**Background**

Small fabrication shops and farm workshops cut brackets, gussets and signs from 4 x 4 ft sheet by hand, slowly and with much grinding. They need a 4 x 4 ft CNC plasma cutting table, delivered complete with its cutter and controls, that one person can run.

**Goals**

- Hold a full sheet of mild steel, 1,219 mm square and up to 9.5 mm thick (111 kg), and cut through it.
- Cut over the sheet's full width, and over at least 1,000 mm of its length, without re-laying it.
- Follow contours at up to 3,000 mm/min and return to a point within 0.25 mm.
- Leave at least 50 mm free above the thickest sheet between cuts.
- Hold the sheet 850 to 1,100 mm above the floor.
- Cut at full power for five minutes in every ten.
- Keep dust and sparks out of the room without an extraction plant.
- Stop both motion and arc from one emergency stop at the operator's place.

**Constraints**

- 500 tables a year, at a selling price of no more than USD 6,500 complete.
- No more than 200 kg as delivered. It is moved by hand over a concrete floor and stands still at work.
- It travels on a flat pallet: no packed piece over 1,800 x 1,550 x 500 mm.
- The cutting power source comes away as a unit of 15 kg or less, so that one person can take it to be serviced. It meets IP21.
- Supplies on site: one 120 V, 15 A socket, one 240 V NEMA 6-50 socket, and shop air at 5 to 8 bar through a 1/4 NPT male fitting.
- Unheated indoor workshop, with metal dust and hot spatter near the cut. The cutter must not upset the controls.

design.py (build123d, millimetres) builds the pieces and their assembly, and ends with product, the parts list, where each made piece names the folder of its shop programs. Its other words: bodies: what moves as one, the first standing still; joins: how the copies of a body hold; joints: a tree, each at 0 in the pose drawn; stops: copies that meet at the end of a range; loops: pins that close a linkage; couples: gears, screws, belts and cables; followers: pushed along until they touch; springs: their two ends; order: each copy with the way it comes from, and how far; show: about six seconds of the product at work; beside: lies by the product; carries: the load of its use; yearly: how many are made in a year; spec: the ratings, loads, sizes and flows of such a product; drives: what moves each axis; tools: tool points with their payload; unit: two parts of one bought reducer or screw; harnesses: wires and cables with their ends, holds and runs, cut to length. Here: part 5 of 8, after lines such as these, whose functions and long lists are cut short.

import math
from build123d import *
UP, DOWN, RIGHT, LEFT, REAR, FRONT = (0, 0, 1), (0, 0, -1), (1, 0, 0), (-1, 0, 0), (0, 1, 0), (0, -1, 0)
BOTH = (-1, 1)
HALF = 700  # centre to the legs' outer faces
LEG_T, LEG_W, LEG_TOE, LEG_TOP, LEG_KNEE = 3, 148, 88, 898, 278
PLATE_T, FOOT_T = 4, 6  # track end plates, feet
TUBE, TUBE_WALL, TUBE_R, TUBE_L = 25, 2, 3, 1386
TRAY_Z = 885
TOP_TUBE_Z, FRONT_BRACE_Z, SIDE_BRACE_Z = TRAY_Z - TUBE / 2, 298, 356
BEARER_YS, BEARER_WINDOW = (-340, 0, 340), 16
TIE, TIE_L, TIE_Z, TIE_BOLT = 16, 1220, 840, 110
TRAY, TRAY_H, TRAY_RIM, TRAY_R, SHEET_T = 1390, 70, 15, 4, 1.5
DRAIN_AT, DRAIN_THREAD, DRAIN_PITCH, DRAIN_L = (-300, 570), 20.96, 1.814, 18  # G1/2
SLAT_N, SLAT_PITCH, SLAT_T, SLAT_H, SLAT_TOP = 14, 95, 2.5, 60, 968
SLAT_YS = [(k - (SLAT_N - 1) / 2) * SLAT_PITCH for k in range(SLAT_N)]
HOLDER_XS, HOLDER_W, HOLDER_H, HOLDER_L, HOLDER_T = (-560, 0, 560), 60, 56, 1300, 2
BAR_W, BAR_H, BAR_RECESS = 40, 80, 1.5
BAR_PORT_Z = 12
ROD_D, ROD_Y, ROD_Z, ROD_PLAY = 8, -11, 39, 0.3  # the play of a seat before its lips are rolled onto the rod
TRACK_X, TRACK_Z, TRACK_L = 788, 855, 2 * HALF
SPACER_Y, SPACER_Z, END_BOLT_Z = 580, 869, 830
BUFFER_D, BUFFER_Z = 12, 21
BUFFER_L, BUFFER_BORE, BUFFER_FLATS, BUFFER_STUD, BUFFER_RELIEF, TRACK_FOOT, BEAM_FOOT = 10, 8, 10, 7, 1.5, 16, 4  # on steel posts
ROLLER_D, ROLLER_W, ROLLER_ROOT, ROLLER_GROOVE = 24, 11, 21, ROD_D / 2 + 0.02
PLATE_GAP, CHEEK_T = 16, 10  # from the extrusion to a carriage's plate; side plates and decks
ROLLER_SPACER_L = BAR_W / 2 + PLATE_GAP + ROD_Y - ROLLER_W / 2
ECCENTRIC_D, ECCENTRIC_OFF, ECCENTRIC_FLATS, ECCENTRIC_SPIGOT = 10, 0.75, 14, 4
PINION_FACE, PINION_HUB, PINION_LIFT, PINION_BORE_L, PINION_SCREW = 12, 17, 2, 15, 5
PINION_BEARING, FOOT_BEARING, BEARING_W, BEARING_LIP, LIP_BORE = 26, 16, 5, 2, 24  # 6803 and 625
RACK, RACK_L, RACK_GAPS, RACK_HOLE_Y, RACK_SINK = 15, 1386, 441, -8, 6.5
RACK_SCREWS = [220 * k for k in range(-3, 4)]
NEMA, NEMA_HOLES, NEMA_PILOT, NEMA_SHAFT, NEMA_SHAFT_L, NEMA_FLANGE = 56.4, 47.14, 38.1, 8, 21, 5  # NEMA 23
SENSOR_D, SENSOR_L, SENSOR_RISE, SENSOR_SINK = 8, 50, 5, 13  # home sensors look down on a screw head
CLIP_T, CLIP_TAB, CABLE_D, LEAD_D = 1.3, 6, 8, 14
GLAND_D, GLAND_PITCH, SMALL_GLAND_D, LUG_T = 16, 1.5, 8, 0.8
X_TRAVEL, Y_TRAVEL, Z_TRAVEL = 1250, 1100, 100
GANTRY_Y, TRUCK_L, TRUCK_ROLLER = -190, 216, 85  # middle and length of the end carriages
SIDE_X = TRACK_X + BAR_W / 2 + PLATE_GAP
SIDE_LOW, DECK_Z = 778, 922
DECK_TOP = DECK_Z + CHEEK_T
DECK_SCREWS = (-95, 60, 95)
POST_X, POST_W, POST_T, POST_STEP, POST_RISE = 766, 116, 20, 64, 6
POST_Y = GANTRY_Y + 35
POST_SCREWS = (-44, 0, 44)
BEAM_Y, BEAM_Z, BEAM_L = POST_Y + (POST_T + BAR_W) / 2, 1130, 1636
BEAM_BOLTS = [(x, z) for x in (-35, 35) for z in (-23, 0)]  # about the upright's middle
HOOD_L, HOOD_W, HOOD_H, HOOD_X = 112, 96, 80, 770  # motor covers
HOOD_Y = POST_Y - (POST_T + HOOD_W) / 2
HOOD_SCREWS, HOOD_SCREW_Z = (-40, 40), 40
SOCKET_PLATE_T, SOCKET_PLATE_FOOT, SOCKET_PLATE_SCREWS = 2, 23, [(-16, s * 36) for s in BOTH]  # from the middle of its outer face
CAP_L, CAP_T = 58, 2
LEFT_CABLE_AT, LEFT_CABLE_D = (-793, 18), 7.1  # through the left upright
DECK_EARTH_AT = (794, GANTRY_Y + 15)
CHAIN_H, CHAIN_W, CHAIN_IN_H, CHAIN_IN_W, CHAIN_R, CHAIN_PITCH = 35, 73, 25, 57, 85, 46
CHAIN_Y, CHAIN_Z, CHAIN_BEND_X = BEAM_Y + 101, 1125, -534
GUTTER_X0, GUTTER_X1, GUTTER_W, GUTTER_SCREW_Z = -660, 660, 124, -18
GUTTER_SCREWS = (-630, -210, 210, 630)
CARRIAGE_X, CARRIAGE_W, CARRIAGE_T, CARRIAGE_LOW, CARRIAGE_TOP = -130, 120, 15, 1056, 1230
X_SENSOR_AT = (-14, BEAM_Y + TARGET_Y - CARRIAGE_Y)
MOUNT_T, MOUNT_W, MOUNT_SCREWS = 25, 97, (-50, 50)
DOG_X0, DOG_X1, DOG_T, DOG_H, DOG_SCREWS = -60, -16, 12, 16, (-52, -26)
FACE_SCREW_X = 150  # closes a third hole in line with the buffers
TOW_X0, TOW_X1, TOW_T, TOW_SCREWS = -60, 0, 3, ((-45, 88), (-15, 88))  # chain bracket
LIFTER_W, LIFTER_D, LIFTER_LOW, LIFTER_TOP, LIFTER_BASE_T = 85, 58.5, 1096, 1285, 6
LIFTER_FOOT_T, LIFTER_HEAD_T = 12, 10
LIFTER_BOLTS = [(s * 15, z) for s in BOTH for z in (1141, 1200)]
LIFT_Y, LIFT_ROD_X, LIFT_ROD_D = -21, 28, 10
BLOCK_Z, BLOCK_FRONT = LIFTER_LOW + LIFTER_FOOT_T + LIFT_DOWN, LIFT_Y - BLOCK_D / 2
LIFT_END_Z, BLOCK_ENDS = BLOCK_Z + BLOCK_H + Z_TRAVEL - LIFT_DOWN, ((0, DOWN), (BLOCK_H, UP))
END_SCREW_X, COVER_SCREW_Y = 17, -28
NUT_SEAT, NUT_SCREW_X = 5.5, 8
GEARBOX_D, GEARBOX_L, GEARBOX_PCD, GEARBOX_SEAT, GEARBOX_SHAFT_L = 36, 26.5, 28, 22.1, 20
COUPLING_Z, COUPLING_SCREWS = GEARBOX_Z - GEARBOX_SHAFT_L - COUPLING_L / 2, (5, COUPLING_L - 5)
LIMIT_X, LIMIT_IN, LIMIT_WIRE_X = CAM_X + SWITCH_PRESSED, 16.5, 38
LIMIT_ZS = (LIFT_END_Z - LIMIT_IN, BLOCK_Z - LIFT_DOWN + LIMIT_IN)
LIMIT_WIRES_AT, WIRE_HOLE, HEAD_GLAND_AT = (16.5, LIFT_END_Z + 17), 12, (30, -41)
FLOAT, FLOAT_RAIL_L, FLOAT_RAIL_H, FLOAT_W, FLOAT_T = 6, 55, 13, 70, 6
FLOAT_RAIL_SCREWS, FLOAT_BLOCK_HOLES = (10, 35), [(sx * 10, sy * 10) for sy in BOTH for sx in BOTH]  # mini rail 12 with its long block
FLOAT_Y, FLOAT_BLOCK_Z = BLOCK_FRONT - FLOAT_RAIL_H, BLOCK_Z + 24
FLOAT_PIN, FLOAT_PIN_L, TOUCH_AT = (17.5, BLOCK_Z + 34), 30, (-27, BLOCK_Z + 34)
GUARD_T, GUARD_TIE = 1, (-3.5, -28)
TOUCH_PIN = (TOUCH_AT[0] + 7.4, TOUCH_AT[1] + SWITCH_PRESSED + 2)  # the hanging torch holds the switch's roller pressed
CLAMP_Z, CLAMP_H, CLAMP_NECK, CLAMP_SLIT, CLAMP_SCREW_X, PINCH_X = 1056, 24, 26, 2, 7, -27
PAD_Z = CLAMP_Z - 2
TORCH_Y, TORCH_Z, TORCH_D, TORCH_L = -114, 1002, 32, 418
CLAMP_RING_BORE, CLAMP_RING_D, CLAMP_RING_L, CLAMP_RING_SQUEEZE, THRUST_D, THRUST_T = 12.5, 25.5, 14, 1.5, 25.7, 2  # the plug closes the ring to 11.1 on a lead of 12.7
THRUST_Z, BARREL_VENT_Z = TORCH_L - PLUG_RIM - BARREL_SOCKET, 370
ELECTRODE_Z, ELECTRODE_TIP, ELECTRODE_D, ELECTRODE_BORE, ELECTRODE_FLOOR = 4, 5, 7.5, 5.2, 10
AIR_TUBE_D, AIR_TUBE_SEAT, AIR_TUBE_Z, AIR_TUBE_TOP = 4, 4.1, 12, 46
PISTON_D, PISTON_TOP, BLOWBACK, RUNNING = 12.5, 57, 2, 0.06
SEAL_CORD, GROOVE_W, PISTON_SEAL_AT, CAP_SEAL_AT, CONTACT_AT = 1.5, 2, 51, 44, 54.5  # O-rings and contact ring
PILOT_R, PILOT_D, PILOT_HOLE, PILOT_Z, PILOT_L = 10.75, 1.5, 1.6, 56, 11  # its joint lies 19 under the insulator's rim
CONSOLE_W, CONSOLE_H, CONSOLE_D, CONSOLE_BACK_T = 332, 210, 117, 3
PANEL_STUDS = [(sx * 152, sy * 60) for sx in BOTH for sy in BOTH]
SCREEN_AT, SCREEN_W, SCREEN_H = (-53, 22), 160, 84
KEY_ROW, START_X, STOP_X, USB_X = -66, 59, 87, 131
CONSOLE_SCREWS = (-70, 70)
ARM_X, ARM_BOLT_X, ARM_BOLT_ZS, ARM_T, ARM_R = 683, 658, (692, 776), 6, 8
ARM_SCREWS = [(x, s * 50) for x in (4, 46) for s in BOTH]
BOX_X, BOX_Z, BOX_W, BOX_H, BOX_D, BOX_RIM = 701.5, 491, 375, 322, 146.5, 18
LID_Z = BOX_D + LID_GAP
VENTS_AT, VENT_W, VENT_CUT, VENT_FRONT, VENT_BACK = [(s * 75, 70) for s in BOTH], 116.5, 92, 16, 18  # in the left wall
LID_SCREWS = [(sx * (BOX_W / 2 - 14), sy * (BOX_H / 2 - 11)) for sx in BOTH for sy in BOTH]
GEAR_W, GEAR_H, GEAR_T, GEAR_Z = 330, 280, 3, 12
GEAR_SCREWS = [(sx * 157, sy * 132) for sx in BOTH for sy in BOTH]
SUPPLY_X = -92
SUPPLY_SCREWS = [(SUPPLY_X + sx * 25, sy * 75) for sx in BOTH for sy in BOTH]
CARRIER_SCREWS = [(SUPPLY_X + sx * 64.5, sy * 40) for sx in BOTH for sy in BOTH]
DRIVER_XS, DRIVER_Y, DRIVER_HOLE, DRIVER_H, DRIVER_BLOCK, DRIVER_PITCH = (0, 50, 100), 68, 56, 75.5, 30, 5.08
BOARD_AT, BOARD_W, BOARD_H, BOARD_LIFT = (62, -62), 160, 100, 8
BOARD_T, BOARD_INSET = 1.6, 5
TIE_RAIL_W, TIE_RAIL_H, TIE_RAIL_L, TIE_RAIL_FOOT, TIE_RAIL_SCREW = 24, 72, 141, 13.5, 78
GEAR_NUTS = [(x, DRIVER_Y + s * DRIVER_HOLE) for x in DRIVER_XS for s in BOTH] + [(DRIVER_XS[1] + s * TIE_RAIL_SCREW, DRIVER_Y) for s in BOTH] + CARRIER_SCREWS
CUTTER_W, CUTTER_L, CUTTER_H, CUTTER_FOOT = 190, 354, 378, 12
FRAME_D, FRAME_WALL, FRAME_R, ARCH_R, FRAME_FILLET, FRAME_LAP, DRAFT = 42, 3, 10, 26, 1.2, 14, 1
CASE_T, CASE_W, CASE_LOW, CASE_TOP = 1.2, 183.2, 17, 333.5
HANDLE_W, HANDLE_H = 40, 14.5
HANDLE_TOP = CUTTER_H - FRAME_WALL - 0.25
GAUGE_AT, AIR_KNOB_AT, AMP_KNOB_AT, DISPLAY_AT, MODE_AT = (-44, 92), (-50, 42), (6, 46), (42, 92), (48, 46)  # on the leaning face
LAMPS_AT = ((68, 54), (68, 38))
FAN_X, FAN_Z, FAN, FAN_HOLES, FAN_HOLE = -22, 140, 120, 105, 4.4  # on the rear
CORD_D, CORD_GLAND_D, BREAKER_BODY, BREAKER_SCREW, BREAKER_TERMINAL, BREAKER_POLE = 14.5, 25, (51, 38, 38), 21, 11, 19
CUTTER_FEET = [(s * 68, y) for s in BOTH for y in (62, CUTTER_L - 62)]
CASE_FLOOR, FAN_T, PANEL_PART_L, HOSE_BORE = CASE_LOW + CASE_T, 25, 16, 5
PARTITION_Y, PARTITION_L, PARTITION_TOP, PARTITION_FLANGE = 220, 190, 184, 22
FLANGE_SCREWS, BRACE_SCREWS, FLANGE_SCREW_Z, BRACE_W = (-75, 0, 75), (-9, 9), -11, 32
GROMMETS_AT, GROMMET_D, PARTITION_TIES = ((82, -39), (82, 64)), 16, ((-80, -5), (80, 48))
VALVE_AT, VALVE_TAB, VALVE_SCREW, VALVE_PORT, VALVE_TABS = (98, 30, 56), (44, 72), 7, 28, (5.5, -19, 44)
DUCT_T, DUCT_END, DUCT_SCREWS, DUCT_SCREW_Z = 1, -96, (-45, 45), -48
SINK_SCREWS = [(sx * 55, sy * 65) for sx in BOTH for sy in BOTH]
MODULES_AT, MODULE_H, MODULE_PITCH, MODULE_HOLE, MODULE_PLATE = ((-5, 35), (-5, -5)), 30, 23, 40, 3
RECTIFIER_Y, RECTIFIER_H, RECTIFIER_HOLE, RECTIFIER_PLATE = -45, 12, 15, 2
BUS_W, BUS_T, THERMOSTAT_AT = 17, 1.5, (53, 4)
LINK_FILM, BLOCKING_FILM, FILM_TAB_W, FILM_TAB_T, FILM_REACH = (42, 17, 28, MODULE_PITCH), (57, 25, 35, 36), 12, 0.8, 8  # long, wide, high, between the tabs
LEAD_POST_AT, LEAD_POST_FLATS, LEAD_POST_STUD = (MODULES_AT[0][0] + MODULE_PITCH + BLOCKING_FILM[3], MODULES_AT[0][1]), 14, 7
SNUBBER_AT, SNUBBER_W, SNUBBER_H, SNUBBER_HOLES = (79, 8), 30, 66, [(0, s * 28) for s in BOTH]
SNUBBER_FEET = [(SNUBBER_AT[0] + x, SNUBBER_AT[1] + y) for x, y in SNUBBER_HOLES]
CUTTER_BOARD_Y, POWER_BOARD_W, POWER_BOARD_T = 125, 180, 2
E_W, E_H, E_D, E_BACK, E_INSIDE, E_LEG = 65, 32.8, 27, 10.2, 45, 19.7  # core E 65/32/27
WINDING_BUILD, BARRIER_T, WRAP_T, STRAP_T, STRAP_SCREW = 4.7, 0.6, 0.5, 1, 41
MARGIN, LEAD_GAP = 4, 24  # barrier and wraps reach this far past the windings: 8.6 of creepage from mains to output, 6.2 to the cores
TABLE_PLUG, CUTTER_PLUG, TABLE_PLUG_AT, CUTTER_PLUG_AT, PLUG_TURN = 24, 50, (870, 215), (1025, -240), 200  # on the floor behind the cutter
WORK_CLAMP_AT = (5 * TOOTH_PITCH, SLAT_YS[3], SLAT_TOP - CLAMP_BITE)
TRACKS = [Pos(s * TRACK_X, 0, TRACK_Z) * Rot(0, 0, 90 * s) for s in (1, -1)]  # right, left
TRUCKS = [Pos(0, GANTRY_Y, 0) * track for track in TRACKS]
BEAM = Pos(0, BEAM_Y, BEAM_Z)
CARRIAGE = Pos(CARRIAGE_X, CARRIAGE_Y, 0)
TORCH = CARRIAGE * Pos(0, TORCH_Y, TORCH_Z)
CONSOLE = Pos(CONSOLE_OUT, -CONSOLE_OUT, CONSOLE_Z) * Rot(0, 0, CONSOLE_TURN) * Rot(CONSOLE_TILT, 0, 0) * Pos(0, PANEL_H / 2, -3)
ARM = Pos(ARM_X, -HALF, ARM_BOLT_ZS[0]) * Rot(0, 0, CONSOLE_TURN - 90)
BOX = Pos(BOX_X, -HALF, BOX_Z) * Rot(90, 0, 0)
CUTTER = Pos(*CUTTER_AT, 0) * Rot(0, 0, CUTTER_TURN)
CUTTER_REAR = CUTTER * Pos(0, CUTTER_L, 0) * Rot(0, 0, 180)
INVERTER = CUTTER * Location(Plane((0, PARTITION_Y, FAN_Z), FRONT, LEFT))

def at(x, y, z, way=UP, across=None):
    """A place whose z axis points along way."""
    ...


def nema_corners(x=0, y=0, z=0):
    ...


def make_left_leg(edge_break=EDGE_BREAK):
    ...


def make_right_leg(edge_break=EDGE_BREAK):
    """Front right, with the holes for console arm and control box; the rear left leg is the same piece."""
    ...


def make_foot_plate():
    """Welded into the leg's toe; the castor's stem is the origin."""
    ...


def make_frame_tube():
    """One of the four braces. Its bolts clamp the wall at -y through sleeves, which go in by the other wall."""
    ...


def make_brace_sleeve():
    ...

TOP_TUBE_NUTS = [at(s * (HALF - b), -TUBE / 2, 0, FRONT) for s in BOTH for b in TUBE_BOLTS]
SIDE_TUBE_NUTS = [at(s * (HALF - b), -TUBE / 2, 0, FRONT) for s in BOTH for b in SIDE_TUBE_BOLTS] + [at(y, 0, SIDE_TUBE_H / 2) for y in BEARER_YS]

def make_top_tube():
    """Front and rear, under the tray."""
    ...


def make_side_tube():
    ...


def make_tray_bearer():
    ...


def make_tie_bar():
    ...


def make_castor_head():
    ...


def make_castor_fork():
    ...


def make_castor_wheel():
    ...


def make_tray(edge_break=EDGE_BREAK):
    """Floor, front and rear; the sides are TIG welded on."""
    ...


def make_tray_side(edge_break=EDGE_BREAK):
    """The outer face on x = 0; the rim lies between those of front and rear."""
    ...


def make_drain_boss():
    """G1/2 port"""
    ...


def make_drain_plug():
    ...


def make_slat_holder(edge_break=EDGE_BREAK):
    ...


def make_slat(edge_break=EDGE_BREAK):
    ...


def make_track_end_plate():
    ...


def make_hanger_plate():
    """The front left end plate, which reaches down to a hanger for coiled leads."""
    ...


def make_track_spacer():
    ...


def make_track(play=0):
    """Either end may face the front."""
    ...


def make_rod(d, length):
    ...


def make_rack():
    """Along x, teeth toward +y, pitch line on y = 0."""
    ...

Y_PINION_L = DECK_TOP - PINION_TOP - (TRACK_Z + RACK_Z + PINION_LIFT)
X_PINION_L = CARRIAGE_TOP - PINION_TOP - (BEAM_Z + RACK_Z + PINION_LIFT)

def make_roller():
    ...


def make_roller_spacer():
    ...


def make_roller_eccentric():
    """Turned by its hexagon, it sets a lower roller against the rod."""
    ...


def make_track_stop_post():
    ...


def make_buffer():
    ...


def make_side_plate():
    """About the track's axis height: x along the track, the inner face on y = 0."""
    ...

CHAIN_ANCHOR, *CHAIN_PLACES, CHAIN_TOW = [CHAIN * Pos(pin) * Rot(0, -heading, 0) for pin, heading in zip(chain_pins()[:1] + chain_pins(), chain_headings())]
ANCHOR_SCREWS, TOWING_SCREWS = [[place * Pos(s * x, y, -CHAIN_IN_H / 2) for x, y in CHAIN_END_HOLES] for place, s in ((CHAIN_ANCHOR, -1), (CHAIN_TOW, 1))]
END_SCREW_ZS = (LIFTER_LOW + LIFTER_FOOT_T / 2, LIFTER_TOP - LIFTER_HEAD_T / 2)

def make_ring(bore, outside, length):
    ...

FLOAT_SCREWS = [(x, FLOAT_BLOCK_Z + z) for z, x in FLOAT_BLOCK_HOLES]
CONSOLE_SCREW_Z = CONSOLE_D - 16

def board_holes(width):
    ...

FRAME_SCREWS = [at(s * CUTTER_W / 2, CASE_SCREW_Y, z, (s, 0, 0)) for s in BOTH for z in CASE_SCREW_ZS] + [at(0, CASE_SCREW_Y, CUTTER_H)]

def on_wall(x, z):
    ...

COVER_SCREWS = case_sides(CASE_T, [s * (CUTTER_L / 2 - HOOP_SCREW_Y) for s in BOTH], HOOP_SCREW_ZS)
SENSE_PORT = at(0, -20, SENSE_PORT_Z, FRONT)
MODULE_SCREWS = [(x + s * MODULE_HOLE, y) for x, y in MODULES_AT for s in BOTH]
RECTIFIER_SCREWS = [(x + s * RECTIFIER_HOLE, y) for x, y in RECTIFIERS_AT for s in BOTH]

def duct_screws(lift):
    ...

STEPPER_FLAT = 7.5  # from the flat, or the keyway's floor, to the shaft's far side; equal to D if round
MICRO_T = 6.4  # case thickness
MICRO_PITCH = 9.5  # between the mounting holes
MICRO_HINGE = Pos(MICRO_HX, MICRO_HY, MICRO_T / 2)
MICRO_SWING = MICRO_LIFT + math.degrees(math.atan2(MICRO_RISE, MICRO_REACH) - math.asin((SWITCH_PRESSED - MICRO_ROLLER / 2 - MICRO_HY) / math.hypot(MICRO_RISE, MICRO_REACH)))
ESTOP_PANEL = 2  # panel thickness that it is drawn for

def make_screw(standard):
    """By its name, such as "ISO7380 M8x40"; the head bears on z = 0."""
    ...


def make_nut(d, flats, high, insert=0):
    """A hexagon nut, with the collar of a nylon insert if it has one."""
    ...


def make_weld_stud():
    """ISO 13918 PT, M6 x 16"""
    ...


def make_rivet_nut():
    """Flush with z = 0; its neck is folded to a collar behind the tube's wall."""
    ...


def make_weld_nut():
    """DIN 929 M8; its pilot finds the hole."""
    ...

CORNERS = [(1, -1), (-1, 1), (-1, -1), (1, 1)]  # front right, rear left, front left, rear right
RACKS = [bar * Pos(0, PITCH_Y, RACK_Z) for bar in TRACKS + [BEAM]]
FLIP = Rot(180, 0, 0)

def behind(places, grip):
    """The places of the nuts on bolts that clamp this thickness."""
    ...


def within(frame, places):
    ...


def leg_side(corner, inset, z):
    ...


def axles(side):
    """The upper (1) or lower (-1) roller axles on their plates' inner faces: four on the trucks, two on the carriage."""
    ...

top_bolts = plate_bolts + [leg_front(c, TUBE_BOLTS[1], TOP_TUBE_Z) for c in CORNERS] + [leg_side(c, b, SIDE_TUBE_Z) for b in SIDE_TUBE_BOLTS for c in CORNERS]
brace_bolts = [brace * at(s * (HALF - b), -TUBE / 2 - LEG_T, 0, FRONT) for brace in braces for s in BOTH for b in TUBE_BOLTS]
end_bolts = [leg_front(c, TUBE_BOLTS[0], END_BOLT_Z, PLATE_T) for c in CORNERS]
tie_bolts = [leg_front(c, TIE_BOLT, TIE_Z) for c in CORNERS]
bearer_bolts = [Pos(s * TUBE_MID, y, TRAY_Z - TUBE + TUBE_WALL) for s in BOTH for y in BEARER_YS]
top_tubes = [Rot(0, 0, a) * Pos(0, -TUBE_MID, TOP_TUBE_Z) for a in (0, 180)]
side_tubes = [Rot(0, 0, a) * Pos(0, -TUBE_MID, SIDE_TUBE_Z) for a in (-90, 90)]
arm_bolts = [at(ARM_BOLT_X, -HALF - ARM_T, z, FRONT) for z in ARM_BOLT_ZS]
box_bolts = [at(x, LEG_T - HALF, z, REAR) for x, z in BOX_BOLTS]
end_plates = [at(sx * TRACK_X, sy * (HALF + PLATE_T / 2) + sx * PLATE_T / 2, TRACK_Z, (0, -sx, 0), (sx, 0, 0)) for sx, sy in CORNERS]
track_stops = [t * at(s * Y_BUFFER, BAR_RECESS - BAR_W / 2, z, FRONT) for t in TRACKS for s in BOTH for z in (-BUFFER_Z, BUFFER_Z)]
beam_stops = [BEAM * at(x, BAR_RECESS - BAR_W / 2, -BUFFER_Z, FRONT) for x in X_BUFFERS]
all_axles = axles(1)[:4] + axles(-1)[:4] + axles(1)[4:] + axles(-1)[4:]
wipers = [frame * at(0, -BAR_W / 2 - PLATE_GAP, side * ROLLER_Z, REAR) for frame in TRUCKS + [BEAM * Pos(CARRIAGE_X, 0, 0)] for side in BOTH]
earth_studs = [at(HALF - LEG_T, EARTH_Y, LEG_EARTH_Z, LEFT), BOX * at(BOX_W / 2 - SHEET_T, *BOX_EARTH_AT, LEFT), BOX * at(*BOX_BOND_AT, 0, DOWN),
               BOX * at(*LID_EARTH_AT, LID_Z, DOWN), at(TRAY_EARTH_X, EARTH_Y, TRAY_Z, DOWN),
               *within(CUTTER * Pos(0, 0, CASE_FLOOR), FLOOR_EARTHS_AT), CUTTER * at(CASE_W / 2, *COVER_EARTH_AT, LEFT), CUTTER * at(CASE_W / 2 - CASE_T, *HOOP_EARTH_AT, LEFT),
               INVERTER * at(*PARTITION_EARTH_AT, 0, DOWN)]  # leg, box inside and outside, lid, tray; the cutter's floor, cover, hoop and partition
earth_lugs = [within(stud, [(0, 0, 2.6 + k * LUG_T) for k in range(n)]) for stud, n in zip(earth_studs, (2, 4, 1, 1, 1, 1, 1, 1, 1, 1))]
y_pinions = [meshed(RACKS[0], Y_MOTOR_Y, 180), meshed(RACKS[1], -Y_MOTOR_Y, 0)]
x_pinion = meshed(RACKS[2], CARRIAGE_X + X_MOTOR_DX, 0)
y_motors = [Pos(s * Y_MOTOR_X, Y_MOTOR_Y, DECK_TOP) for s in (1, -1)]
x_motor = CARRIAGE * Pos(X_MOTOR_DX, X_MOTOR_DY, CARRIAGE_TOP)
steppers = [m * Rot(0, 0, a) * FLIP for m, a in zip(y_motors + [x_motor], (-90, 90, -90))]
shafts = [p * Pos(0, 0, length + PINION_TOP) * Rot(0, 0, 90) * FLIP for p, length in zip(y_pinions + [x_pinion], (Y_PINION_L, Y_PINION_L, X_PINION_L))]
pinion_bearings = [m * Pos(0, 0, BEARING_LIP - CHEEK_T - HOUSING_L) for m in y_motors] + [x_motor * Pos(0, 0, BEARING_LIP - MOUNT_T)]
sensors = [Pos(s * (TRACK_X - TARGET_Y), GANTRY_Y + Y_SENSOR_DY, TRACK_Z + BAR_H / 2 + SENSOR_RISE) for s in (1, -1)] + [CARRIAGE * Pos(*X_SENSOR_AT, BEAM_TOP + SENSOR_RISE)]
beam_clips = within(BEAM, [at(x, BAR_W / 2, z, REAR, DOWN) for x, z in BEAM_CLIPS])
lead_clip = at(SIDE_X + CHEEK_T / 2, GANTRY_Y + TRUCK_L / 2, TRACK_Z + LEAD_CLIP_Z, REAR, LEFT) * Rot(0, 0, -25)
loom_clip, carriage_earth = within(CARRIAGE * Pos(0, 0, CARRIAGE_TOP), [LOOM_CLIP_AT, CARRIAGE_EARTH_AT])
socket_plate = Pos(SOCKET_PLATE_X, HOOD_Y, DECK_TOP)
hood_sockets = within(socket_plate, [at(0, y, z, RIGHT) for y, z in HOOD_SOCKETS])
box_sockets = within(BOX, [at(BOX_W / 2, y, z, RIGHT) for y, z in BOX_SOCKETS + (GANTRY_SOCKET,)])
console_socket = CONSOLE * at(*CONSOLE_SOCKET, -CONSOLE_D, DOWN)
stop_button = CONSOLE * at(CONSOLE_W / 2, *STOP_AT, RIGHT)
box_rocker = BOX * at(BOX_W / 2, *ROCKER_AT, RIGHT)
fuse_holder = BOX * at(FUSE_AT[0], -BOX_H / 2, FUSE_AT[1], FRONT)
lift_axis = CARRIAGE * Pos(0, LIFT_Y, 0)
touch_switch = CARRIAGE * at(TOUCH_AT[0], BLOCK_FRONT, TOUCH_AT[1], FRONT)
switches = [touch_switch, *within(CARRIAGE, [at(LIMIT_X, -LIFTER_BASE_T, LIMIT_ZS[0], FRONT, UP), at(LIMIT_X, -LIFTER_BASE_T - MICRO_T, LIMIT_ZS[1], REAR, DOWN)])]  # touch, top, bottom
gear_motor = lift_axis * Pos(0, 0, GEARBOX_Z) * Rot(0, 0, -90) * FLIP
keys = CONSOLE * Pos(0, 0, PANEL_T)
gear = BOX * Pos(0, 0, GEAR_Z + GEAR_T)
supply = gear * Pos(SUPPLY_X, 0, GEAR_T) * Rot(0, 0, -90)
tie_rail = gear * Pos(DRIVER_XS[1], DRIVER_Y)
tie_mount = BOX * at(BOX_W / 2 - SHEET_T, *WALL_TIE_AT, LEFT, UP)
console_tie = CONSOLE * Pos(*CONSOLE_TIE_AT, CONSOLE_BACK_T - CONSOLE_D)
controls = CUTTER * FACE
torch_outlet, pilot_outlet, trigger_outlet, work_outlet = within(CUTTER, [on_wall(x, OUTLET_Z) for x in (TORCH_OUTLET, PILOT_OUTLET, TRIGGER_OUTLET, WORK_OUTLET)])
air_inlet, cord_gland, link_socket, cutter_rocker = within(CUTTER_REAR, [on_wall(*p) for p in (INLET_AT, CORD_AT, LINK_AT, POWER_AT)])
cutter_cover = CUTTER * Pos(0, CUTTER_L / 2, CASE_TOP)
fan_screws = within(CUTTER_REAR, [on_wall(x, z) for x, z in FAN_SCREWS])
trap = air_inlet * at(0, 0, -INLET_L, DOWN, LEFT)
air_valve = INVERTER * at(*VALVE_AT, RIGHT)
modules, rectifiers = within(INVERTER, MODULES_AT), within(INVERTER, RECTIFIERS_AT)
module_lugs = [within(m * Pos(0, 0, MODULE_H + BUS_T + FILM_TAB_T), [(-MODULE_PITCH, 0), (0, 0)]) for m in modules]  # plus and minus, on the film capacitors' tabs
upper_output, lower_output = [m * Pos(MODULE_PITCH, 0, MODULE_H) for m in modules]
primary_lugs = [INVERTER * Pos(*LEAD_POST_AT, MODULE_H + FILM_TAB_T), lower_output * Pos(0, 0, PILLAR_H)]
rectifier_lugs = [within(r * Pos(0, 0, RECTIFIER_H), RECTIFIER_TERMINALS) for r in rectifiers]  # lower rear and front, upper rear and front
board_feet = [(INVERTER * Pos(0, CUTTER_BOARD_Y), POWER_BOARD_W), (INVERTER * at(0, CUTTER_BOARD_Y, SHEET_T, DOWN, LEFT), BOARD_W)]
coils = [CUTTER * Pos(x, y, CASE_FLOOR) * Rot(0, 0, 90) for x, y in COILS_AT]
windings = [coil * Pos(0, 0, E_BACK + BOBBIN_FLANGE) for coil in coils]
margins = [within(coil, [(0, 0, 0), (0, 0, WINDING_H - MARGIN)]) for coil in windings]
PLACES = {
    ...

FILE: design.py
    "Rivet nut": [tube * seat for tubes, seats in ((top_tubes, TOP_TUBE_NUTS), (side_tubes, SIDE_TUBE_NUTS)) for tube in tubes for seat in seats],
    "Tray bearer": [Pos(0, y, TOP_TUBE_Z) for y in BEARER_YS],
    "Tie bar": [Pos(0, s * (HALF - LEG_T - TIE / 2), TIE_Z) for s in BOTH],
    "Frame bolt": brace_bolts,
    "Frame nut": behind(brace_bolts, LEG_T + TUBE),
    "Top bolt": top_bolts,
    "Bearer bolt": bearer_bolts,
    "Tie bolt": tie_bolts,
    "Earth stud": earth_studs[:4] + earth_studs[5:],
    # Tray
    "Tray": [Pos(0, 0, TRAY_Z)],
    "Tray side": [Rot(0, 0, a) * Pos(TRAY / 2, 0, TRAY_Z) for a in (0, 180)],
    "Drain boss": [Pos(*DRAIN_AT, TRAY_Z)],
    "Drain seal": [at(*DRAIN_AT, TRAY_Z - DRAIN_L, DOWN)],
    "Drain plug": [at(*DRAIN_AT, TRAY_Z - DRAIN_L - 1.5, DOWN)],
    "Slat holder": [Pos(x, 0, TRAY_Z + SHEET_T) for x in HOLDER_XS],
    "Slat": [at(0, y + SLAT_T / 2, SLAT_TOP - SLAT_H, FRONT) for y in SLAT_YS],
    "Tray earth stud": earth_studs[4:5],
    "Earth washer": [p * Pos(0, 0, 1) for p in earth_studs],
    "Earth nut": [lugs[-1] * Pos(0, 0, LUG_T) for lugs in earth_lugs],
    # Tracks
    "Track end plate": end_plates[:2] + end_plates[3:],
    "Hanger plate": end_plates[2:3],
    "End plate bolt": end_bolts,
    "Track": TRACKS,
    "Track rod": [t * at(1 - HALF, ROD_Y, s * ROD_Z, RIGHT) for t in TRACKS for s in BOTH],
    "Track screw": [t * at(s * (HALF + PLATE_T), 0, z, (s, 0, 0)) for t in TRACKS for s in BOTH for z in (-BAR_PORT_Z, BAR_PORT_Z)],
    "Track spacer": [leg_side(c, HALF - SPACER_Y, SPACER_Z) for c in CORNERS],
    "Spacer screw": behind([leg_side(c, HALF - SPACER_Y, SPACER_Z) for c in CORNERS], LEG_T),
    "Track stop post": track_stops,
    "Track buffer": [p * Pos(0, 0, TRACK_FOOT) for p in track_stops],
    "Rack": RACKS,
    "Rack screw": [r * Pos(x, RACK_HOLE_Y, RACK - RACK_SINK) for r in RACKS for x in RACK_SCREWS],
    # Gantry
    "Side plate": [t * Pos(0, -BAR_W / 2 - PLATE_GAP, 0) for t in TRUCKS],
    "Roller spacer": axles(1),
    "Roller eccentric": [a * Pos(-ECCENTRIC_OFF, 0, 0) for a in axles(-1)],
    "Roller": [a * Pos(0, 0, ROLLER_SPACER_L + ROLLER_W / 2) for a in all_axles],
    "Roller hub": [a * Pos(0, 0, ROLLER_SPACER_L) for a in all_axles],
    "Axle screw": [a * Pos(0, 0, ROLLER_SPACER_L + ROLLER_W) for a in axles(1)],
    "Roller bolt": behind(axles(-1), CHEEK_T),
    "Roller nut": [a * Pos(0, 0, ROLLER_SPACER_L + ROLLER_W) for a in axles(-1)],
    "Wiper pin": wipers,
    "Felt wiper": [p * Pos(0, 0, ROLLER_SPACER_L) for p in wipers],
    "Deck": [m * Pos(0, 0, -CHEEK_T / 2) * Rot(0, a, 0) for m, a in zip(y_motors, (0, 180))],
    "Deck screw": [Pos(s * (SIDE_X + CHEEK_T / 2), GANTRY_Y + y, DECK_TOP) for s in (1, -1) for y in DECK_SCREWS],
    "Right upright": [Pos(POST_X, POST_Y, DECK_TOP)],
    "Left upright": [Pos(-POST_X, POST_Y, DECK_TOP)],
    "Upright screw": [at(s * POST_X + x, POST_Y, DECK_Z, DOWN) for s in (1, -1) for x in POST_SCREWS],
    "Upright gland": [at(LEFT_CABLE_AT[0], POST_Y + POST_T / 2, DECK_TOP + LEFT_CABLE_AT[1], REAR)],
    "Deck earth screw": [Pos(*DECK_EARTH_AT, DECK_TOP + LUG_T)],
    "Y motor": steppers[:2],
    "Y motor stator": steppers[:2],
    "Y motor leads": steppers[:2],
    "Y motor shaft": shafts[:2],
    "Y pinion": y_pinions,
    "Pinion housing": [m * Pos(0, 0, -CHEEK_T) for m in y_motors],
    "Pinion bearing outer": pinion_bearings,
    "Pinion bearing inner": pinion_bearings,
    "Home sensor": sensors,
    "Sensor nut": [Pos(p.position.X, p.position.Y, DECK_TOP) for p in sensors[:2]] + [CARRIAGE * at(*X_SENSOR_AT, CARRIAGE_TOP - MOUNT_T, DOWN)],
    "Home target": [p * Pos(0, -Y_TRAVEL / 2 - GANTRY_Y, -SENSOR_RISE) for p in sensors[:2]] + [sensors[2] * Pos(-X_TRAVEL / 2 - CARRIAGE_X, 0, -SENSOR_RISE)],
    "Pinion set screw": [p * at(STEPPER_FLAT, 0, length - PINION_SCREW, RIGHT) for p, length in zip(y_pinions + [x_pinion], (Y_PINION_L, Y_PINION_L, X_PINION_L))],
    "Motor screw": [p for m in y_motors + [x_motor] for p in within(m, nema_corners(z=NEMA_FLANGE))],
    "Socket plate": [socket_plate],
    "Socket plate screw": within(socket_plate * Pos(0, 0, SOCKET_PLATE_T), SOCKET_PLATE_SCREWS),
    "Right motor cover": [Pos(HOOD_X + SHEET_T, HOOD_Y, DECK_TOP + HOOD_H) * FLIP],
    "Left motor cover": [Pos(-HOOD_X, HOOD_Y, DECK_TOP + HOOD_H) * FLIP],
    "Cover clinch nut": [at(s * HOOD_X + x, POST_Y - POST_T / 2 - SHEET_T, DECK_TOP + HOOD_SCREW_Z, FRONT) for s in (1, -1) for x in HOOD_SCREWS],
    "Motor cover screw": [at(s * HOOD_X + x, POST_Y + POST_T / 2, DECK_TOP + HOOD_SCREW_Z, REAR) for s in (1, -1) for x in HOOD_SCREWS],
    "Beam": [BEAM],
    "Beam rod": [BEAM * at(1 - BEAM_L / 2, ROD_Y, s * ROD_Z, RIGHT) for s in BOTH],
    "Beam stop post": beam_stops,
    "Beam buffer": [p * Pos(0, 0, BEAM_FOOT) for p in beam_stops],
    "Beam face screw": [BEAM * at(FACE_SCREW_X, BAR_RECESS - BAR_W / 2, -BUFFER_Z, FRONT)],
    "Beam screw": [BEAM * at(s * POST_X + x, BAR_W / 2, z, REAR) for s in BOTH for x, z in BEAM_BOLTS],
    "Beam cap": [BEAM * Rot(0, 0, a) * Pos(BEAM_L / 2, 0, 0) for a in (0, 180)],
    "Beam cap screw": [BEAM * at(s * (BEAM_L / 2 + CAP_T), 0, z, (s, 0, 0)) for s in BOTH for z in (-BAR_PORT_Z, BAR_PORT_Z)],
    "Chain tray": [Pos(0, BEAM_Y + BAR_W / 2, CHAIN_Z)],
    "Chain tray screw": [BEAM * at(x, BAR_W / 2 + SHEET_T, CHAIN_Z + GUTTER_SCREW_Z - BEAM_Z, REAR) for x in GUTTER_SCREWS],
    "Chain fixed end": [CHAIN_ANCHOR],
    "Chain link": CHAIN_PLACES,
    "Chain moving end": [CHAIN_TOW],
    "Chain screw": ANCHOR_SCREWS + TOWING_SCREWS,
    "Chain nut": [p for screws, t in ((ANCHOR_SCREWS, SHEET_T), (TOWING_SCREWS, TOW_T)) for p in behind(screws, (CHAIN_H - CHAIN_IN_H) / 2 + t)],
    "Beam cable clip": beam_clips,
    "Lead clip": [lead_clip],
    "Clip screw": [p * Pos(0, 0, 2 * CLIP_T) for p in beam_clips + [lead_clip]],
    # Carriage
    "Carriage plate": [CARRIAGE * Pos(0, 0, BEAM_Z)],
    "Stop dog": [CARRIAGE * Pos(0, CARRIAGE_T, BEAM_Z - BUFFER_Z)],
    "Motor mount": [x_motor],
    "Carriage screw": within(CARRIAGE, [at(x, 6, CARRIAGE_TOP - MOUNT_T / 2, FRONT) for x in MOUNT_SCREWS] + [at(x, 6, BEAM_Z - BUFFER_Z, FRONT) for x in DOG_SCREWS]),
    "X motor": steppers[2:],
    "X motor stator": steppers[2:],
    "X motor leads": steppers[2:],
    "X motor shaft": shafts[2:],
    "X pinion": [x_pinion],
    "Chain bracket": [CARRIAGE * Pos(0, 0, CARRIAGE_TOP)],
    "Bracket screw": within(CARRIAGE, [(x, y, CARRIAGE_TOP + TOW_T) for x, y in TOW_SCREWS]),
    "Carriage earth screw": [carriage_earth * Pos(0, 0, LUG_T)],
    "Loom clip": [loom_clip],
    "Loom clip screw": [loom_clip * Pos(0, 0, 2 * CLIP_T)],
    # Lifter
    "Lifter base": [CARRIAGE * Pos(0, 0, LIFTER_LOW)],
    "Lifter screw": within(CARRIAGE, [at(x, -LIFTER_BASE_T, z, FRONT) for x, z in LIFTER_BOLTS]),
    "Lifter foot": [lift_axis * Pos(0, 0, LIFTER_LOW)],
    "Lifter head": [lift_axis * Pos(0, 0, LIFTER_TOP - LIFTER_HEAD_T)],
    "Lifter end screw": within(CARRIAGE, [at(s * END_SCREW_X, 0, z, REAR) for z in END_SCREW_ZS for s in BOTH]),
    "Lifter rod": within(lift_axis, [(s * LIFT_ROD_X, 0, LIFTER_LOW + 4) for s in BOTH]),
    "Stop sleeve": within(lift_axis, [(s * LIFT_ROD_X, 0, LIFT_END_Z) for s in BOTH]),
    "Lift block": [lift_axis * Pos(0, 0, BLOCK_Z)],
    "Guide bush": behind(within(lift_axis, [at(s * LIFT_ROD_X, 0, BLOCK_Z + z, way) for z, way in BLOCK_ENDS for s in BOTH]), 0),
    "Lead screw": [lift_axis * Pos(0, 0, LIFTER_LOW + LIFTER_FOOT_T)],
    "Lead nut": [lift_axis * Pos(0, 0, BLOCK_Z + NUT_SEAT)],
    "Lead nut screw": within(lift_axis, [at(s * NUT_SCREW_X, 0, BLOCK_Z + NUT_SEAT - 3.5, DOWN) for s in BOTH]),
    "Foot bearing outer": [lift_axis * Pos(0, 0, LIFTER_LOW + LIFTER_FOOT_T - BEARING_W)],
    "Foot bearing inner": [lift_axis * Pos(0, 0, LIFTER_LOW + LIFTER_FOOT_T - BEARING_W)],
    "Coupling": [lift_axis * Pos(0, 0, COUPLING_Z) * Rot(0, 0, -90)],
    "Coupling set screw": within(lift_axis, [at(0, -8, COUPLING_Z + z, FRONT) for z in COUPLING_SCREWS]),
    "Lifter gearbox": [gear_motor],
    "Lifter motor": [gear_motor],
    "Lifter motor shaft": [gear_motor],
    "Motor spacer": [lift_axis * Pos(0, 0, LIFTER_TOP)],
    "Gearbox screw": within(lift_axis * at(0, 0, LIFTER_TOP - LIFTER_HEAD_T, DOWN), PolarLocations(GEARBOX_PCD / 2, 4, 45)),
    "Float rail": [CARRIAGE * at(0, BLOCK_FRONT, BLOCK_Z, FRONT, UP)],
    "Float carriage": [CARRIAGE * at(0, BLOCK_FRONT, FLOAT_BLOCK_Z, FRONT, UP)],
    "Float rail screw": within(CARRIAGE, [at(0, BLOCK_FRONT - 3.5, BLOCK_Z + z, FRONT) for z in FLOAT_RAIL_SCREWS]),
    "Float stop pin": [CARRIAGE * at(FLOAT_PIN[0], FLOAT_Y - FLOAT_T + FLOAT_PIN_L, FLOAT_PIN[1], FRONT)],
    "Float plate": [CARRIAGE * at(0, FLOAT_Y, PAD_Z, FRONT)],
    "Float plate screw": within(CARRIAGE, [at(x, FLOAT_Y - 3, z, FRONT) for x, z in FLOAT_SCREWS]),
    "Touch pin": [CARRIAGE * at(TOUCH_PIN[0], FLOAT_Y - FLOAT_T, TOUCH_PIN[1], REAR)],
    "Lifter switch": switches,
    "Lifter switch terminals": switches,
    "Lifter switch lever": [p * MICRO_HINGE * Rot(0, 0, -pressed) * MICRO_HINGE.inverse() for p, pressed in zip(switches, (MICRO_SWING, 0, 0))],
    "Switch screw": [p * Pos(s * MICRO_PITCH / 2, 0, MICRO_T) for p in [touch_switch * Pos(0, 0, GUARD_T), *within(CARRIAGE, [at(LIMIT_X, -LIFTER_BASE_T, z, FRONT, UP) for z in LIMIT_ZS])] for s in BOTH],
    "Switch guard": [touch_switch * Pos(0, 0, MICRO_T)],
    "Lifter gland": [CARRIAGE * Pos(*HEAD_GLAND_AT, LIFTER_TOP)],
    "Clamp pad": [CARRIAGE * at(0, FLOAT_Y - FLOAT_T, PAD_Z, FRONT)],
    "Torch clamp": [CARRIAGE * Pos(0, TORCH_Y, CLAMP_Z)],
    "Clamp screw": within(CARRIAGE, [at(s * CLAMP_SCREW_X, FLOAT_Y, CLAMP_Z + CLAMP_H / 2, REAR) for s in BOTH]),
    "Pinch screw": [CARRIAGE * at(PINCH_X, TORCH_Y - 10, CLAMP_Z + CLAMP_H / 2, FRONT)],
    "Lifter cover": [CARRIAGE * Pos(0, 0, LIFTER_LOW)],
    "Lifter cover screw": within(CARRIAGE, [at(s * (LIFTER_W / 2 + SHEET_T), COVER_SCREW_Y, z, (s, 0, 0)) for s in BOTH for z in END_SCREW_ZS]),
    # Torch
    "Torch insulator": [TORCH],
    "Air stem": [TORCH],
    "Air tube": [TORCH * Pos(0, 0, AIR_TUBE_Z)],
    "Piston seal": [TORCH * Pos(0, 0, PISTON_SEAL_AT)],
    "Contact spring": [TORCH * Pos(0, 0, CONTACT_AT)],
    "Stem spring": [TORCH * Pos(0, 0, PISTON_TOP)],
    "Torch core": [TORCH],
    "Anode sleeve": [TORCH],
    "Cap seal": [TORCH * Pos(0, 0, CAP_SEAL_AT)],
    "Pilot pin": [TORCH * Pos(PILOT_R, 0, PILOT_Z)],
    "Electrode": [TORCH],
    "Hafnium insert": [TORCH * Pos(0, 0, ELECTRODE_Z)],
    "Diffuser": [TORCH],
    "Nozzle": [TORCH],
    "Cap liner": [TORCH],
    "Retaining cap": [TORCH],
    "Outer nozzle": [TORCH],
    "Cup nut": [TORCH],
    "Torch barrel": [TORCH],
    "Thrust washer": within(TORCH * Pos(0, 0, THRUST_Z), [(0, 0, 0), (0, 0, THRUST_T + CLAMP_RING_L - CLAMP_RING_SQUEEZE)]),
    "Lead clamp ring": [TORCH * Pos(0, 0, THRUST_Z + THRUST_T)],
    "Barrel plug": [TORCH * Pos(0, 0, TORCH_L)],
    # Console
    "Console arm": [ARM],
    "Mounting bolt": arm_bolts,
    "Console back": [CONSOLE * Pos(0, 0, -CONSOLE_D)],
    "Arm clinch nut": within(CONSOLE * Pos(0, 0, CONSOLE_BACK_T - CONSOLE_D), ARM_SCREWS),
    "Arm screw": within(CONSOLE, [at(x, y, -CONSOLE_D - ARM_T, DOWN) for x, y in ARM_SCREWS]),
    "Console housing": [CONSOLE * FLIP],
    "Console screw": within(CONSOLE, [at(s * CONSOLE_W / 2, y, -CONSOLE_SCREW_Z, (s, 0, 0)) for s in BOTH for y in CONSOLE_SCREWS]),
    "Controller": [CONSOLE],
    "Controller fascia": [keys * Pos(0, 0, -1)],
    "Controller screen": [keys * Pos(*SCREEN_AT, -2)],
    "Function key": [keys],
    "Pad key": [keys],
    "Start key": [keys * Pos(START_X, KEY_ROW)],
    "Stop key": [keys * Pos(STOP_X, KEY_ROW)],
    "USB flap": [keys * Pos(USB_X, KEY_ROW)],
    "Controller nut": within(CONSOLE, [at(x, y, -SHEET_T, DOWN) for x, y in PANEL_STUDS]),
    "Emergency stop body": [stop_button],
    "Emergency stop nut": [stop_button * Pos(0, 0, ESTOP_PANEL - SHEET_T)],
    "Emergency stop contacts": [stop_button],
    "Emergency stop head": [stop_button],
    # Control box
    "Control box": [BOX],
    "Box bolt": box_bolts,
    "Box lid": [BOX * Pos(0, 0, LID_Z + SHEET_T) * FLIP],
    "Lid seal": [BOX * Pos(0, 0, LID_Z) * FLIP],
    "Lid spacer": within(BOX * Pos(0, 0, BOX_D), LID_SCREWS),
    "Lid clinch nut": within(BOX, [at(x, y, BOX_D - SHEET_T, DOWN) for x, y in LID_SCREWS]),
    "Lid screw": within(BOX, [(x, y, LID_Z + SHEET_T) for x, y in LID_SCREWS]),
    "Vent filter": within(BOX, [at(-BOX_W / 2, y, z, LEFT, UP) for y, z in VENTS_AT]),
    "Plate standoff": within(BOX, GEAR_SCREWS),
    "Gear plate": [BOX * Pos(0, 0, GEAR_Z)],
    "Plate clinch nut": behind(within(gear, GEAR_NUTS), GEAR_T),
    "Gear plate screw": within(gear, GEAR_SCREWS),
    "Power supply": [supply],
    "Supply terminal cover": [supply],
    "Supply screw": behind(within(gear, SUPPLY_SCREWS), 0),
    "Supply carrier": [gear * Pos(SUPPLY_X, 0)],
    "Carrier screw": within(gear * Pos(0, 0, GEAR_T), CARRIER_SCREWS),
    "Stepper driver": within(gear, [(x, DRIVER_Y) for x in DRIVER_XS]),
    "Driver screw": within(gear, [(x, DRIVER_Y + s * DRIVER_HOLE, 3) for x in DRIVER_XS for s in BOTH]),
    "Tie rail": [tie_rail],
    "Tie rail screw": within(tie_rail, [(s * TIE_RAIL_SCREW, 0, SHEET_T) for s in BOTH]),
    "Tie mount": [tie_mount, console_tie],
    "Board standoff": within(gear * Pos(*BOARD_AT, -GEAR_T), board_holes(BOARD_W)),
    "Main board": [gear * Pos(*BOARD_AT, BOARD_LIFT - GEAR_T)],
    "Board screw": within(gear * Pos(*BOARD_AT, BOARD_LIFT - GEAR_T + BOARD_T), board_holes(BOARD_W)),
    "Table switch": [box_rocker],
    "Table switch rocker": [box_rocker],
    "Fuse holder": [fuse_holder],
    # Connectors
    "Small socket": box_sockets[:1] + box_sockets[2:5] + [console_socket, trigger_outlet],
    "Small plug": [box_sockets[0], box_sockets[2], console_socket],
    "Socket cap": box_sockets[3:5] + [trigger_outlet],
    "Small socket nut": behind(box_sockets[:1] + box_sockets[2:5], SHEET_T) + behind([console_socket], CONSOLE_BACK_T) + behind([trigger_outlet], FRAME_WALL),
    "Large socket": hood_sockets + [box_sockets[5], link_socket],
    "Large plug": hood_sockets + [box_sockets[5], link_socket],
    "Large socket nut": behind(hood_sockets, SOCKET_PLATE_T) + behind([box_sockets[5]], SHEET_T) + behind([link_socket, work_outlet], FRAME_WALL),
    "Box gland": [box_sockets[1]],
    "Cord gland": [cord_gland],
    "Cord gland nut": behind([cord_gland], FRAME_WALL),
    "Gland nut": behind([box_sockets[1]], SHEET_T) + behind([torch_outlet], FRAME_WALL),

    "Table plug": [Pos(*TABLE_PLUG_AT) * Rot(0, 0, PLUG_TURN)],
    "Cutter plug": [Pos(*CUTTER_PLUG_AT) * Rot(0, 0, PLUG_TURN)],
    "Inlet nut": behind([air_inlet], FRAME_WALL),
    # Cutter
    "Cutter chassis": [CUTTER * Pos(0, CUTTER_L / 2, CASE_LOW)],
    "Case hoop": [frame * Pos(0, FRAME_D - FRAME_LAP, CASE_TOP) for frame in (CUTTER, CUTTER_REAR)],
    "Cutter cover": [cutter_cover],
    "Cutter cover screw": within(cutter_cover, COVER_SCREWS),
    "Front frame": [CUTTER],
    "Rear frame": [CUTTER_REAR],
    "Cutter handle": [CUTTER * Pos(0, CUTTER_L / 2, HANDLE_TOP - HANDLE_H / 2)],
    "Case screw": [f * p * Pos(0, 0, -0.08) for f in (CUTTER, CUTTER_REAR) for p in FRAME_SCREWS],
    "Rubber foot": within(CUTTER, [(x, y, CASE_LOW) for x, y in CUTTER_FEET]),
    "Foot screw": within(CUTTER, [at(x, y, CASE_LOW - 5, DOWN) for x, y in CUTTER_FEET]),
    "Fan": [CUTTER_REAR * on_wall(FAN_X, FAN_Z) * Pos(0, 0, -FRAME_WALL)],
    "Fan screw": fan_screws,
    "Fan nut": behind(fan_screws, FRAME_WALL + FAN_T),
    "Pressure gauge": [controls * Pos(*GAUGE_AT)],
    "Gauge dial": [controls * Pos(*GAUGE_AT)],
    "Gauge nut": behind([controls * Pos(*GAUGE_AT)], FRAME_WALL),
    "Air regulator": [controls * Pos(*AIR_KNOB_AT)],
    "Air regulator knob": [controls * Pos(*AIR_KNOB_AT)],
    "Regulator nut": [controls * Pos(*AIR_KNOB_AT)],
    "Pressure switch": [controls * Pos(*AIR_KNOB_AT) * SENSE_PORT],
    "Potentiometer": [controls * Pos(*AMP_KNOB_AT)],
    "Potentiometer shaft": [controls * Pos(*AMP_KNOB_AT)],
    "Potentiometer nut": [controls * Pos(*AMP_KNOB_AT)],
    "Current knob": [controls * Pos(*AMP_KNOB_AT)],
    "Current display": [controls * Pos(*DISPLAY_AT)],
    "Mode button": [controls * Pos(*MODE_AT)],
    "Pilot post": [pilot_outlet],
    "Button nut": behind([controls * Pos(*MODE_AT), pilot_outlet], FRAME_WALL) + behind([fuse_holder], SHEET_T),
    "Lamp": within(controls, [(x, y, -FRAME_WALL - 1) for x, y in LAMPS_AT]),
    "Torch outlet": [torch_outlet],
    "Torch union": [torch_outlet],
    "Union boot": [torch_outlet],
    "Work socket": [work_outlet],
    "Work plug": [work_outlet],
    "Air inlet": [air_inlet],
    "Cutter switch": [cutter_rocker],
    "Cutter switch rocker": [cutter_rocker],
    "Cutter switch screw": within(cutter_rocker, [(s * BREAKER_SCREW, 0) for s in BOTH]),
    "Work clamp": [Pos(*WORK_CLAMP_AT)],
    "Moisture trap": [trap],
    "Air valve": [air_valve],
    "Valve screw": behind(within(air_valve, [(0, s * VALVE_SCREW) for s in BOTH]), SHEET_T),
    # Inverter
    "Partition": [INVERTER],
    "Cross brace": [INVERTER * at(0, PARTITION_TOP, 0, REAR)],
    "Partition screw": within(INVERTER, [at(x, CASE_LOW - FAN_Z, FLANGE_SCREW_Z, FRONT) for x in FLANGE_SCREWS] + [at(x, PARTITION_TOP + SHEET_T, FLANGE_SCREW_Z, REAR) for x in BRACE_SCREWS]),
    "Grommet": within(INVERTER, GROMMETS_AT),
    "Heat sink": [INVERTER],
    "Sink screw": within(INVERTER * Pos(0, 0, SHEET_T), SINK_SCREWS) + within(INVERTER * Pos(0, 0, RECTIFIER_PLATE), RECTIFIER_SCREWS),
    "Air duct": [INVERTER],
    "Duct screw": within(INVERTER, duct_screws(DUCT_T)),
    "Transistor module": modules,
    "Module screw": within(INVERTER * Pos(0, 0, MODULE_PLATE), MODULE_SCREWS),
    "Gate driver": modules,
    "Mains rectifier": rectifiers[:1],
    "Output rectifier": rectifiers[1:],
    "Bus bar": within(INVERTER, [(MODULES_AT[0][0] - k * MODULE_PITCH, 0) for k in (1, 0)]),
    "Link film capacitor": [m * Pos(-MODULE_PITCH / 2, 0, MODULE_H + BUS_T) * Rot(0, 0, 180) for m in modules],
    "Blocking capacitor": [upper_output * Pos(BLOCKING_FILM[3] / 2, 0)],
    "Lead post": [INVERTER * Pos(*LEAD_POST_AT)],
    "Terminal pillar": [lower_output],
    "Current transformer": [lower_output],
    "Pillar screw": [primary_lugs[1] * Pos(0, 0, LUG_T)],
    "Module terminal screw": [p * Pos(0, 0, LUG_T) for p in module_lugs[0] + primary_lugs[:1]] + [upper_output * Pos(0, 0, FILM_TAB_T)] + module_lugs[1],
    "Rectifier terminal screw": [p * Pos(0, 0, n * LUG_T) for p, n in zip(rectifier_lugs[1] + rectifier_lugs[0], (1, 2, 1, 2, 1, 1))] + [p * Pos(0, 0, BUS_T) for p in rectifier_lugs[0][2:]],
    "Thermostat": [INVERTER * Pos(*THERMOSTAT_AT)],
    "Ferrite core": [coils[0], coils[0] * Pos(0, 0, 2 * E_H) * FLIP],
    "Powder core": [coils[1], coils[1] * Pos(0, 0, 2 * E_H) * FLIP],
    "Bobbin": [coil * Pos(0, 0, E_BACK) for coil in coils],
    "Primary winding": [windings[0] * Pos(0, 0, MARGIN)],
    "Primary margin": margins[0],
    "Winding barrier": windings[:1],
    "Secondary winding": [windings[0] * Pos(0, 0, MARGIN)],
    "Secondary margin": margins[0],
    "Choke winding": [windings[1] * Pos(0, 0, MARGIN)],
    "Choke margin": margins[1],
    "Coil wrap": windings,
    "Core strap": coils,
    "Strap screw": [coil * Pos(s * STRAP_SCREW, 0, STRAP_T) for coil in coils for s in BOTH],
    "Cutter standoff": [p for foot, width in board_feet for p in within(foot, board_holes(width))] + within(INVERTER, SNUBBER_FEET),
    "Power board": [board_feet[0][0] * Pos(0, 0, BOARD_LIFT)],
    "Interface board": [board_feet[1][0] * Pos(0, 0, BOARD_LIFT)],
    "Snubber board": [INVERTER * Pos(*SNUBBER_AT, BOARD_LIFT)],
    "Cutter board screw": [p for (foot, width), t in zip(board_feet, (POWER_BOARD_T, BOARD_T)) for p in within(foot * Pos(0, 0, BOARD_LIFT + t), board_holes(width))]
    + within(INVERTER * Pos(0, 0, BOARD_LIFT + BOARD_T), SNUBBER_FEET),
}


def copies(name, piece):
    return [place * piece for place in PLACES[name]]


if __name__ == "__main__":
    assembly = Compound(children=[
        *copies("Right leg", make_right_leg()),  # Right leg
        *copies("Left leg", make_left_leg()),  # Left leg
        *copies("Foot plate", make_foot_plate()),  # Foot plate
        *copies("Weld nut", make_weld_nut()),  # Weld nut
        *copies("Castor head", make_castor_head()),  # Castor head
        *copies("Castor fork", make_castor_fork()),  # Castor fork
        *copies("Castor wheel", make_castor_wheel()),  # Castor wheel
        *copies("Castor nut", make_nut(12, 18, 10.8, 3.6)),  # Castor nut
        *copies("Frame tube", make_frame_tube()),  # Frame tube
        *copies("Brace sleeve", make_brace_sleeve()),  # Brace sleeve
        *copies("Top tube", make_top_tube()),  # Top tube
        *copies("Side tube", make_side_tube()),  # Side tube
        *copies("Rivet nut", make_rivet_nut()),  # Rivet nut
        *copies("Tray bearer", make_tray_bearer()),  # Tray bearer
        *copies("Tie bar", make_tie_bar()),  # Tie bar
        *copies("Frame bolt", make_screw("ISO7380 M8x40")),  # Frame bolt
        *copies("Frame nut", make_nut(8, 13, 6.8, 2.4)),  # Frame nut
        *copies("Top bolt", make_screw("ISO7380 M8x20")),  # Top bolt
        *copies("Bearer bolt", make_screw("ISO7380 M8x20")),  # Bearer bolt
        *copies("Tie bolt", make_screw("ISO7380 M6x16")),  # Tie bolt
        *copies("Earth stud", make_weld_stud()),  # Earth stud
        *copies("Tray", make_tray()),  # Tray
        *copies("Tray side", make_tray_side()),  # Tray side
        *copies("Drain boss", make_drain_boss()),  # Drain boss
        *copies("Drain seal", make_ring(21.2, 26, 1.5)),  # Drain seal
        *copies("Drain plug", make_drain_plug()),  # Drain plug
        *copies("Slat holder", make_slat_holder()),  # Slat holder
        *copies("Slat", make_slat()),  # Slat
        *copies("Tray earth stud", make_weld_stud()),  # Tray earth stud
        *copies("Earth washer", make_ring(6.4, 12, 1.6)),  # Earth washer
        *copies("Earth nut", make_nut(6, 10, 5.2, 1.8)),  # Earth nut
        *copies("Track end plate", make_track_end_plate()),  # Track end plate
        *copies("Hanger plate", make_hanger_plate()),  # Hanger plate
        *copies("End plate bolt", make_screw("ISO7380 M8x16")),  # End plate bolt
        *copies("Track", make_track()),  # Track
        *copies("Track rod", make_rod(ROD_D, TRACK_L - 2)),  # Track rod
        *copies("Track screw", make_screw("ISO7380 M6x20")),  # Track screw
        *copies("Track spacer", make_track_spacer()),  # Track spacer
        *copies("Spacer screw", make_screw("ISO4762 M6x80")),  # Spacer screw
        *copies("Track stop post", make_track_stop_post()),  # Track stop post
        *copies("Track buffer", make_buffer()),  # Track buffer
        *copies("Rack", make_rack()),  # Rack
        *copies("Rack screw", make_screw("ISO4762 M4x16")),  # Rack screw
        *copies("Side plate", make_side_plate()),  # Side plate
        *copies("Roller spacer", make_roller_spacer()),  # Roller spacer
        *copies("Roller eccentric", make_roller_eccentric()),  # Roller eccentric
        *copies("Roller", make_roller()),  # Roller
        *copies("Roller hub", make_ring(6, 12, ROLLER_W)),  # Roller hub
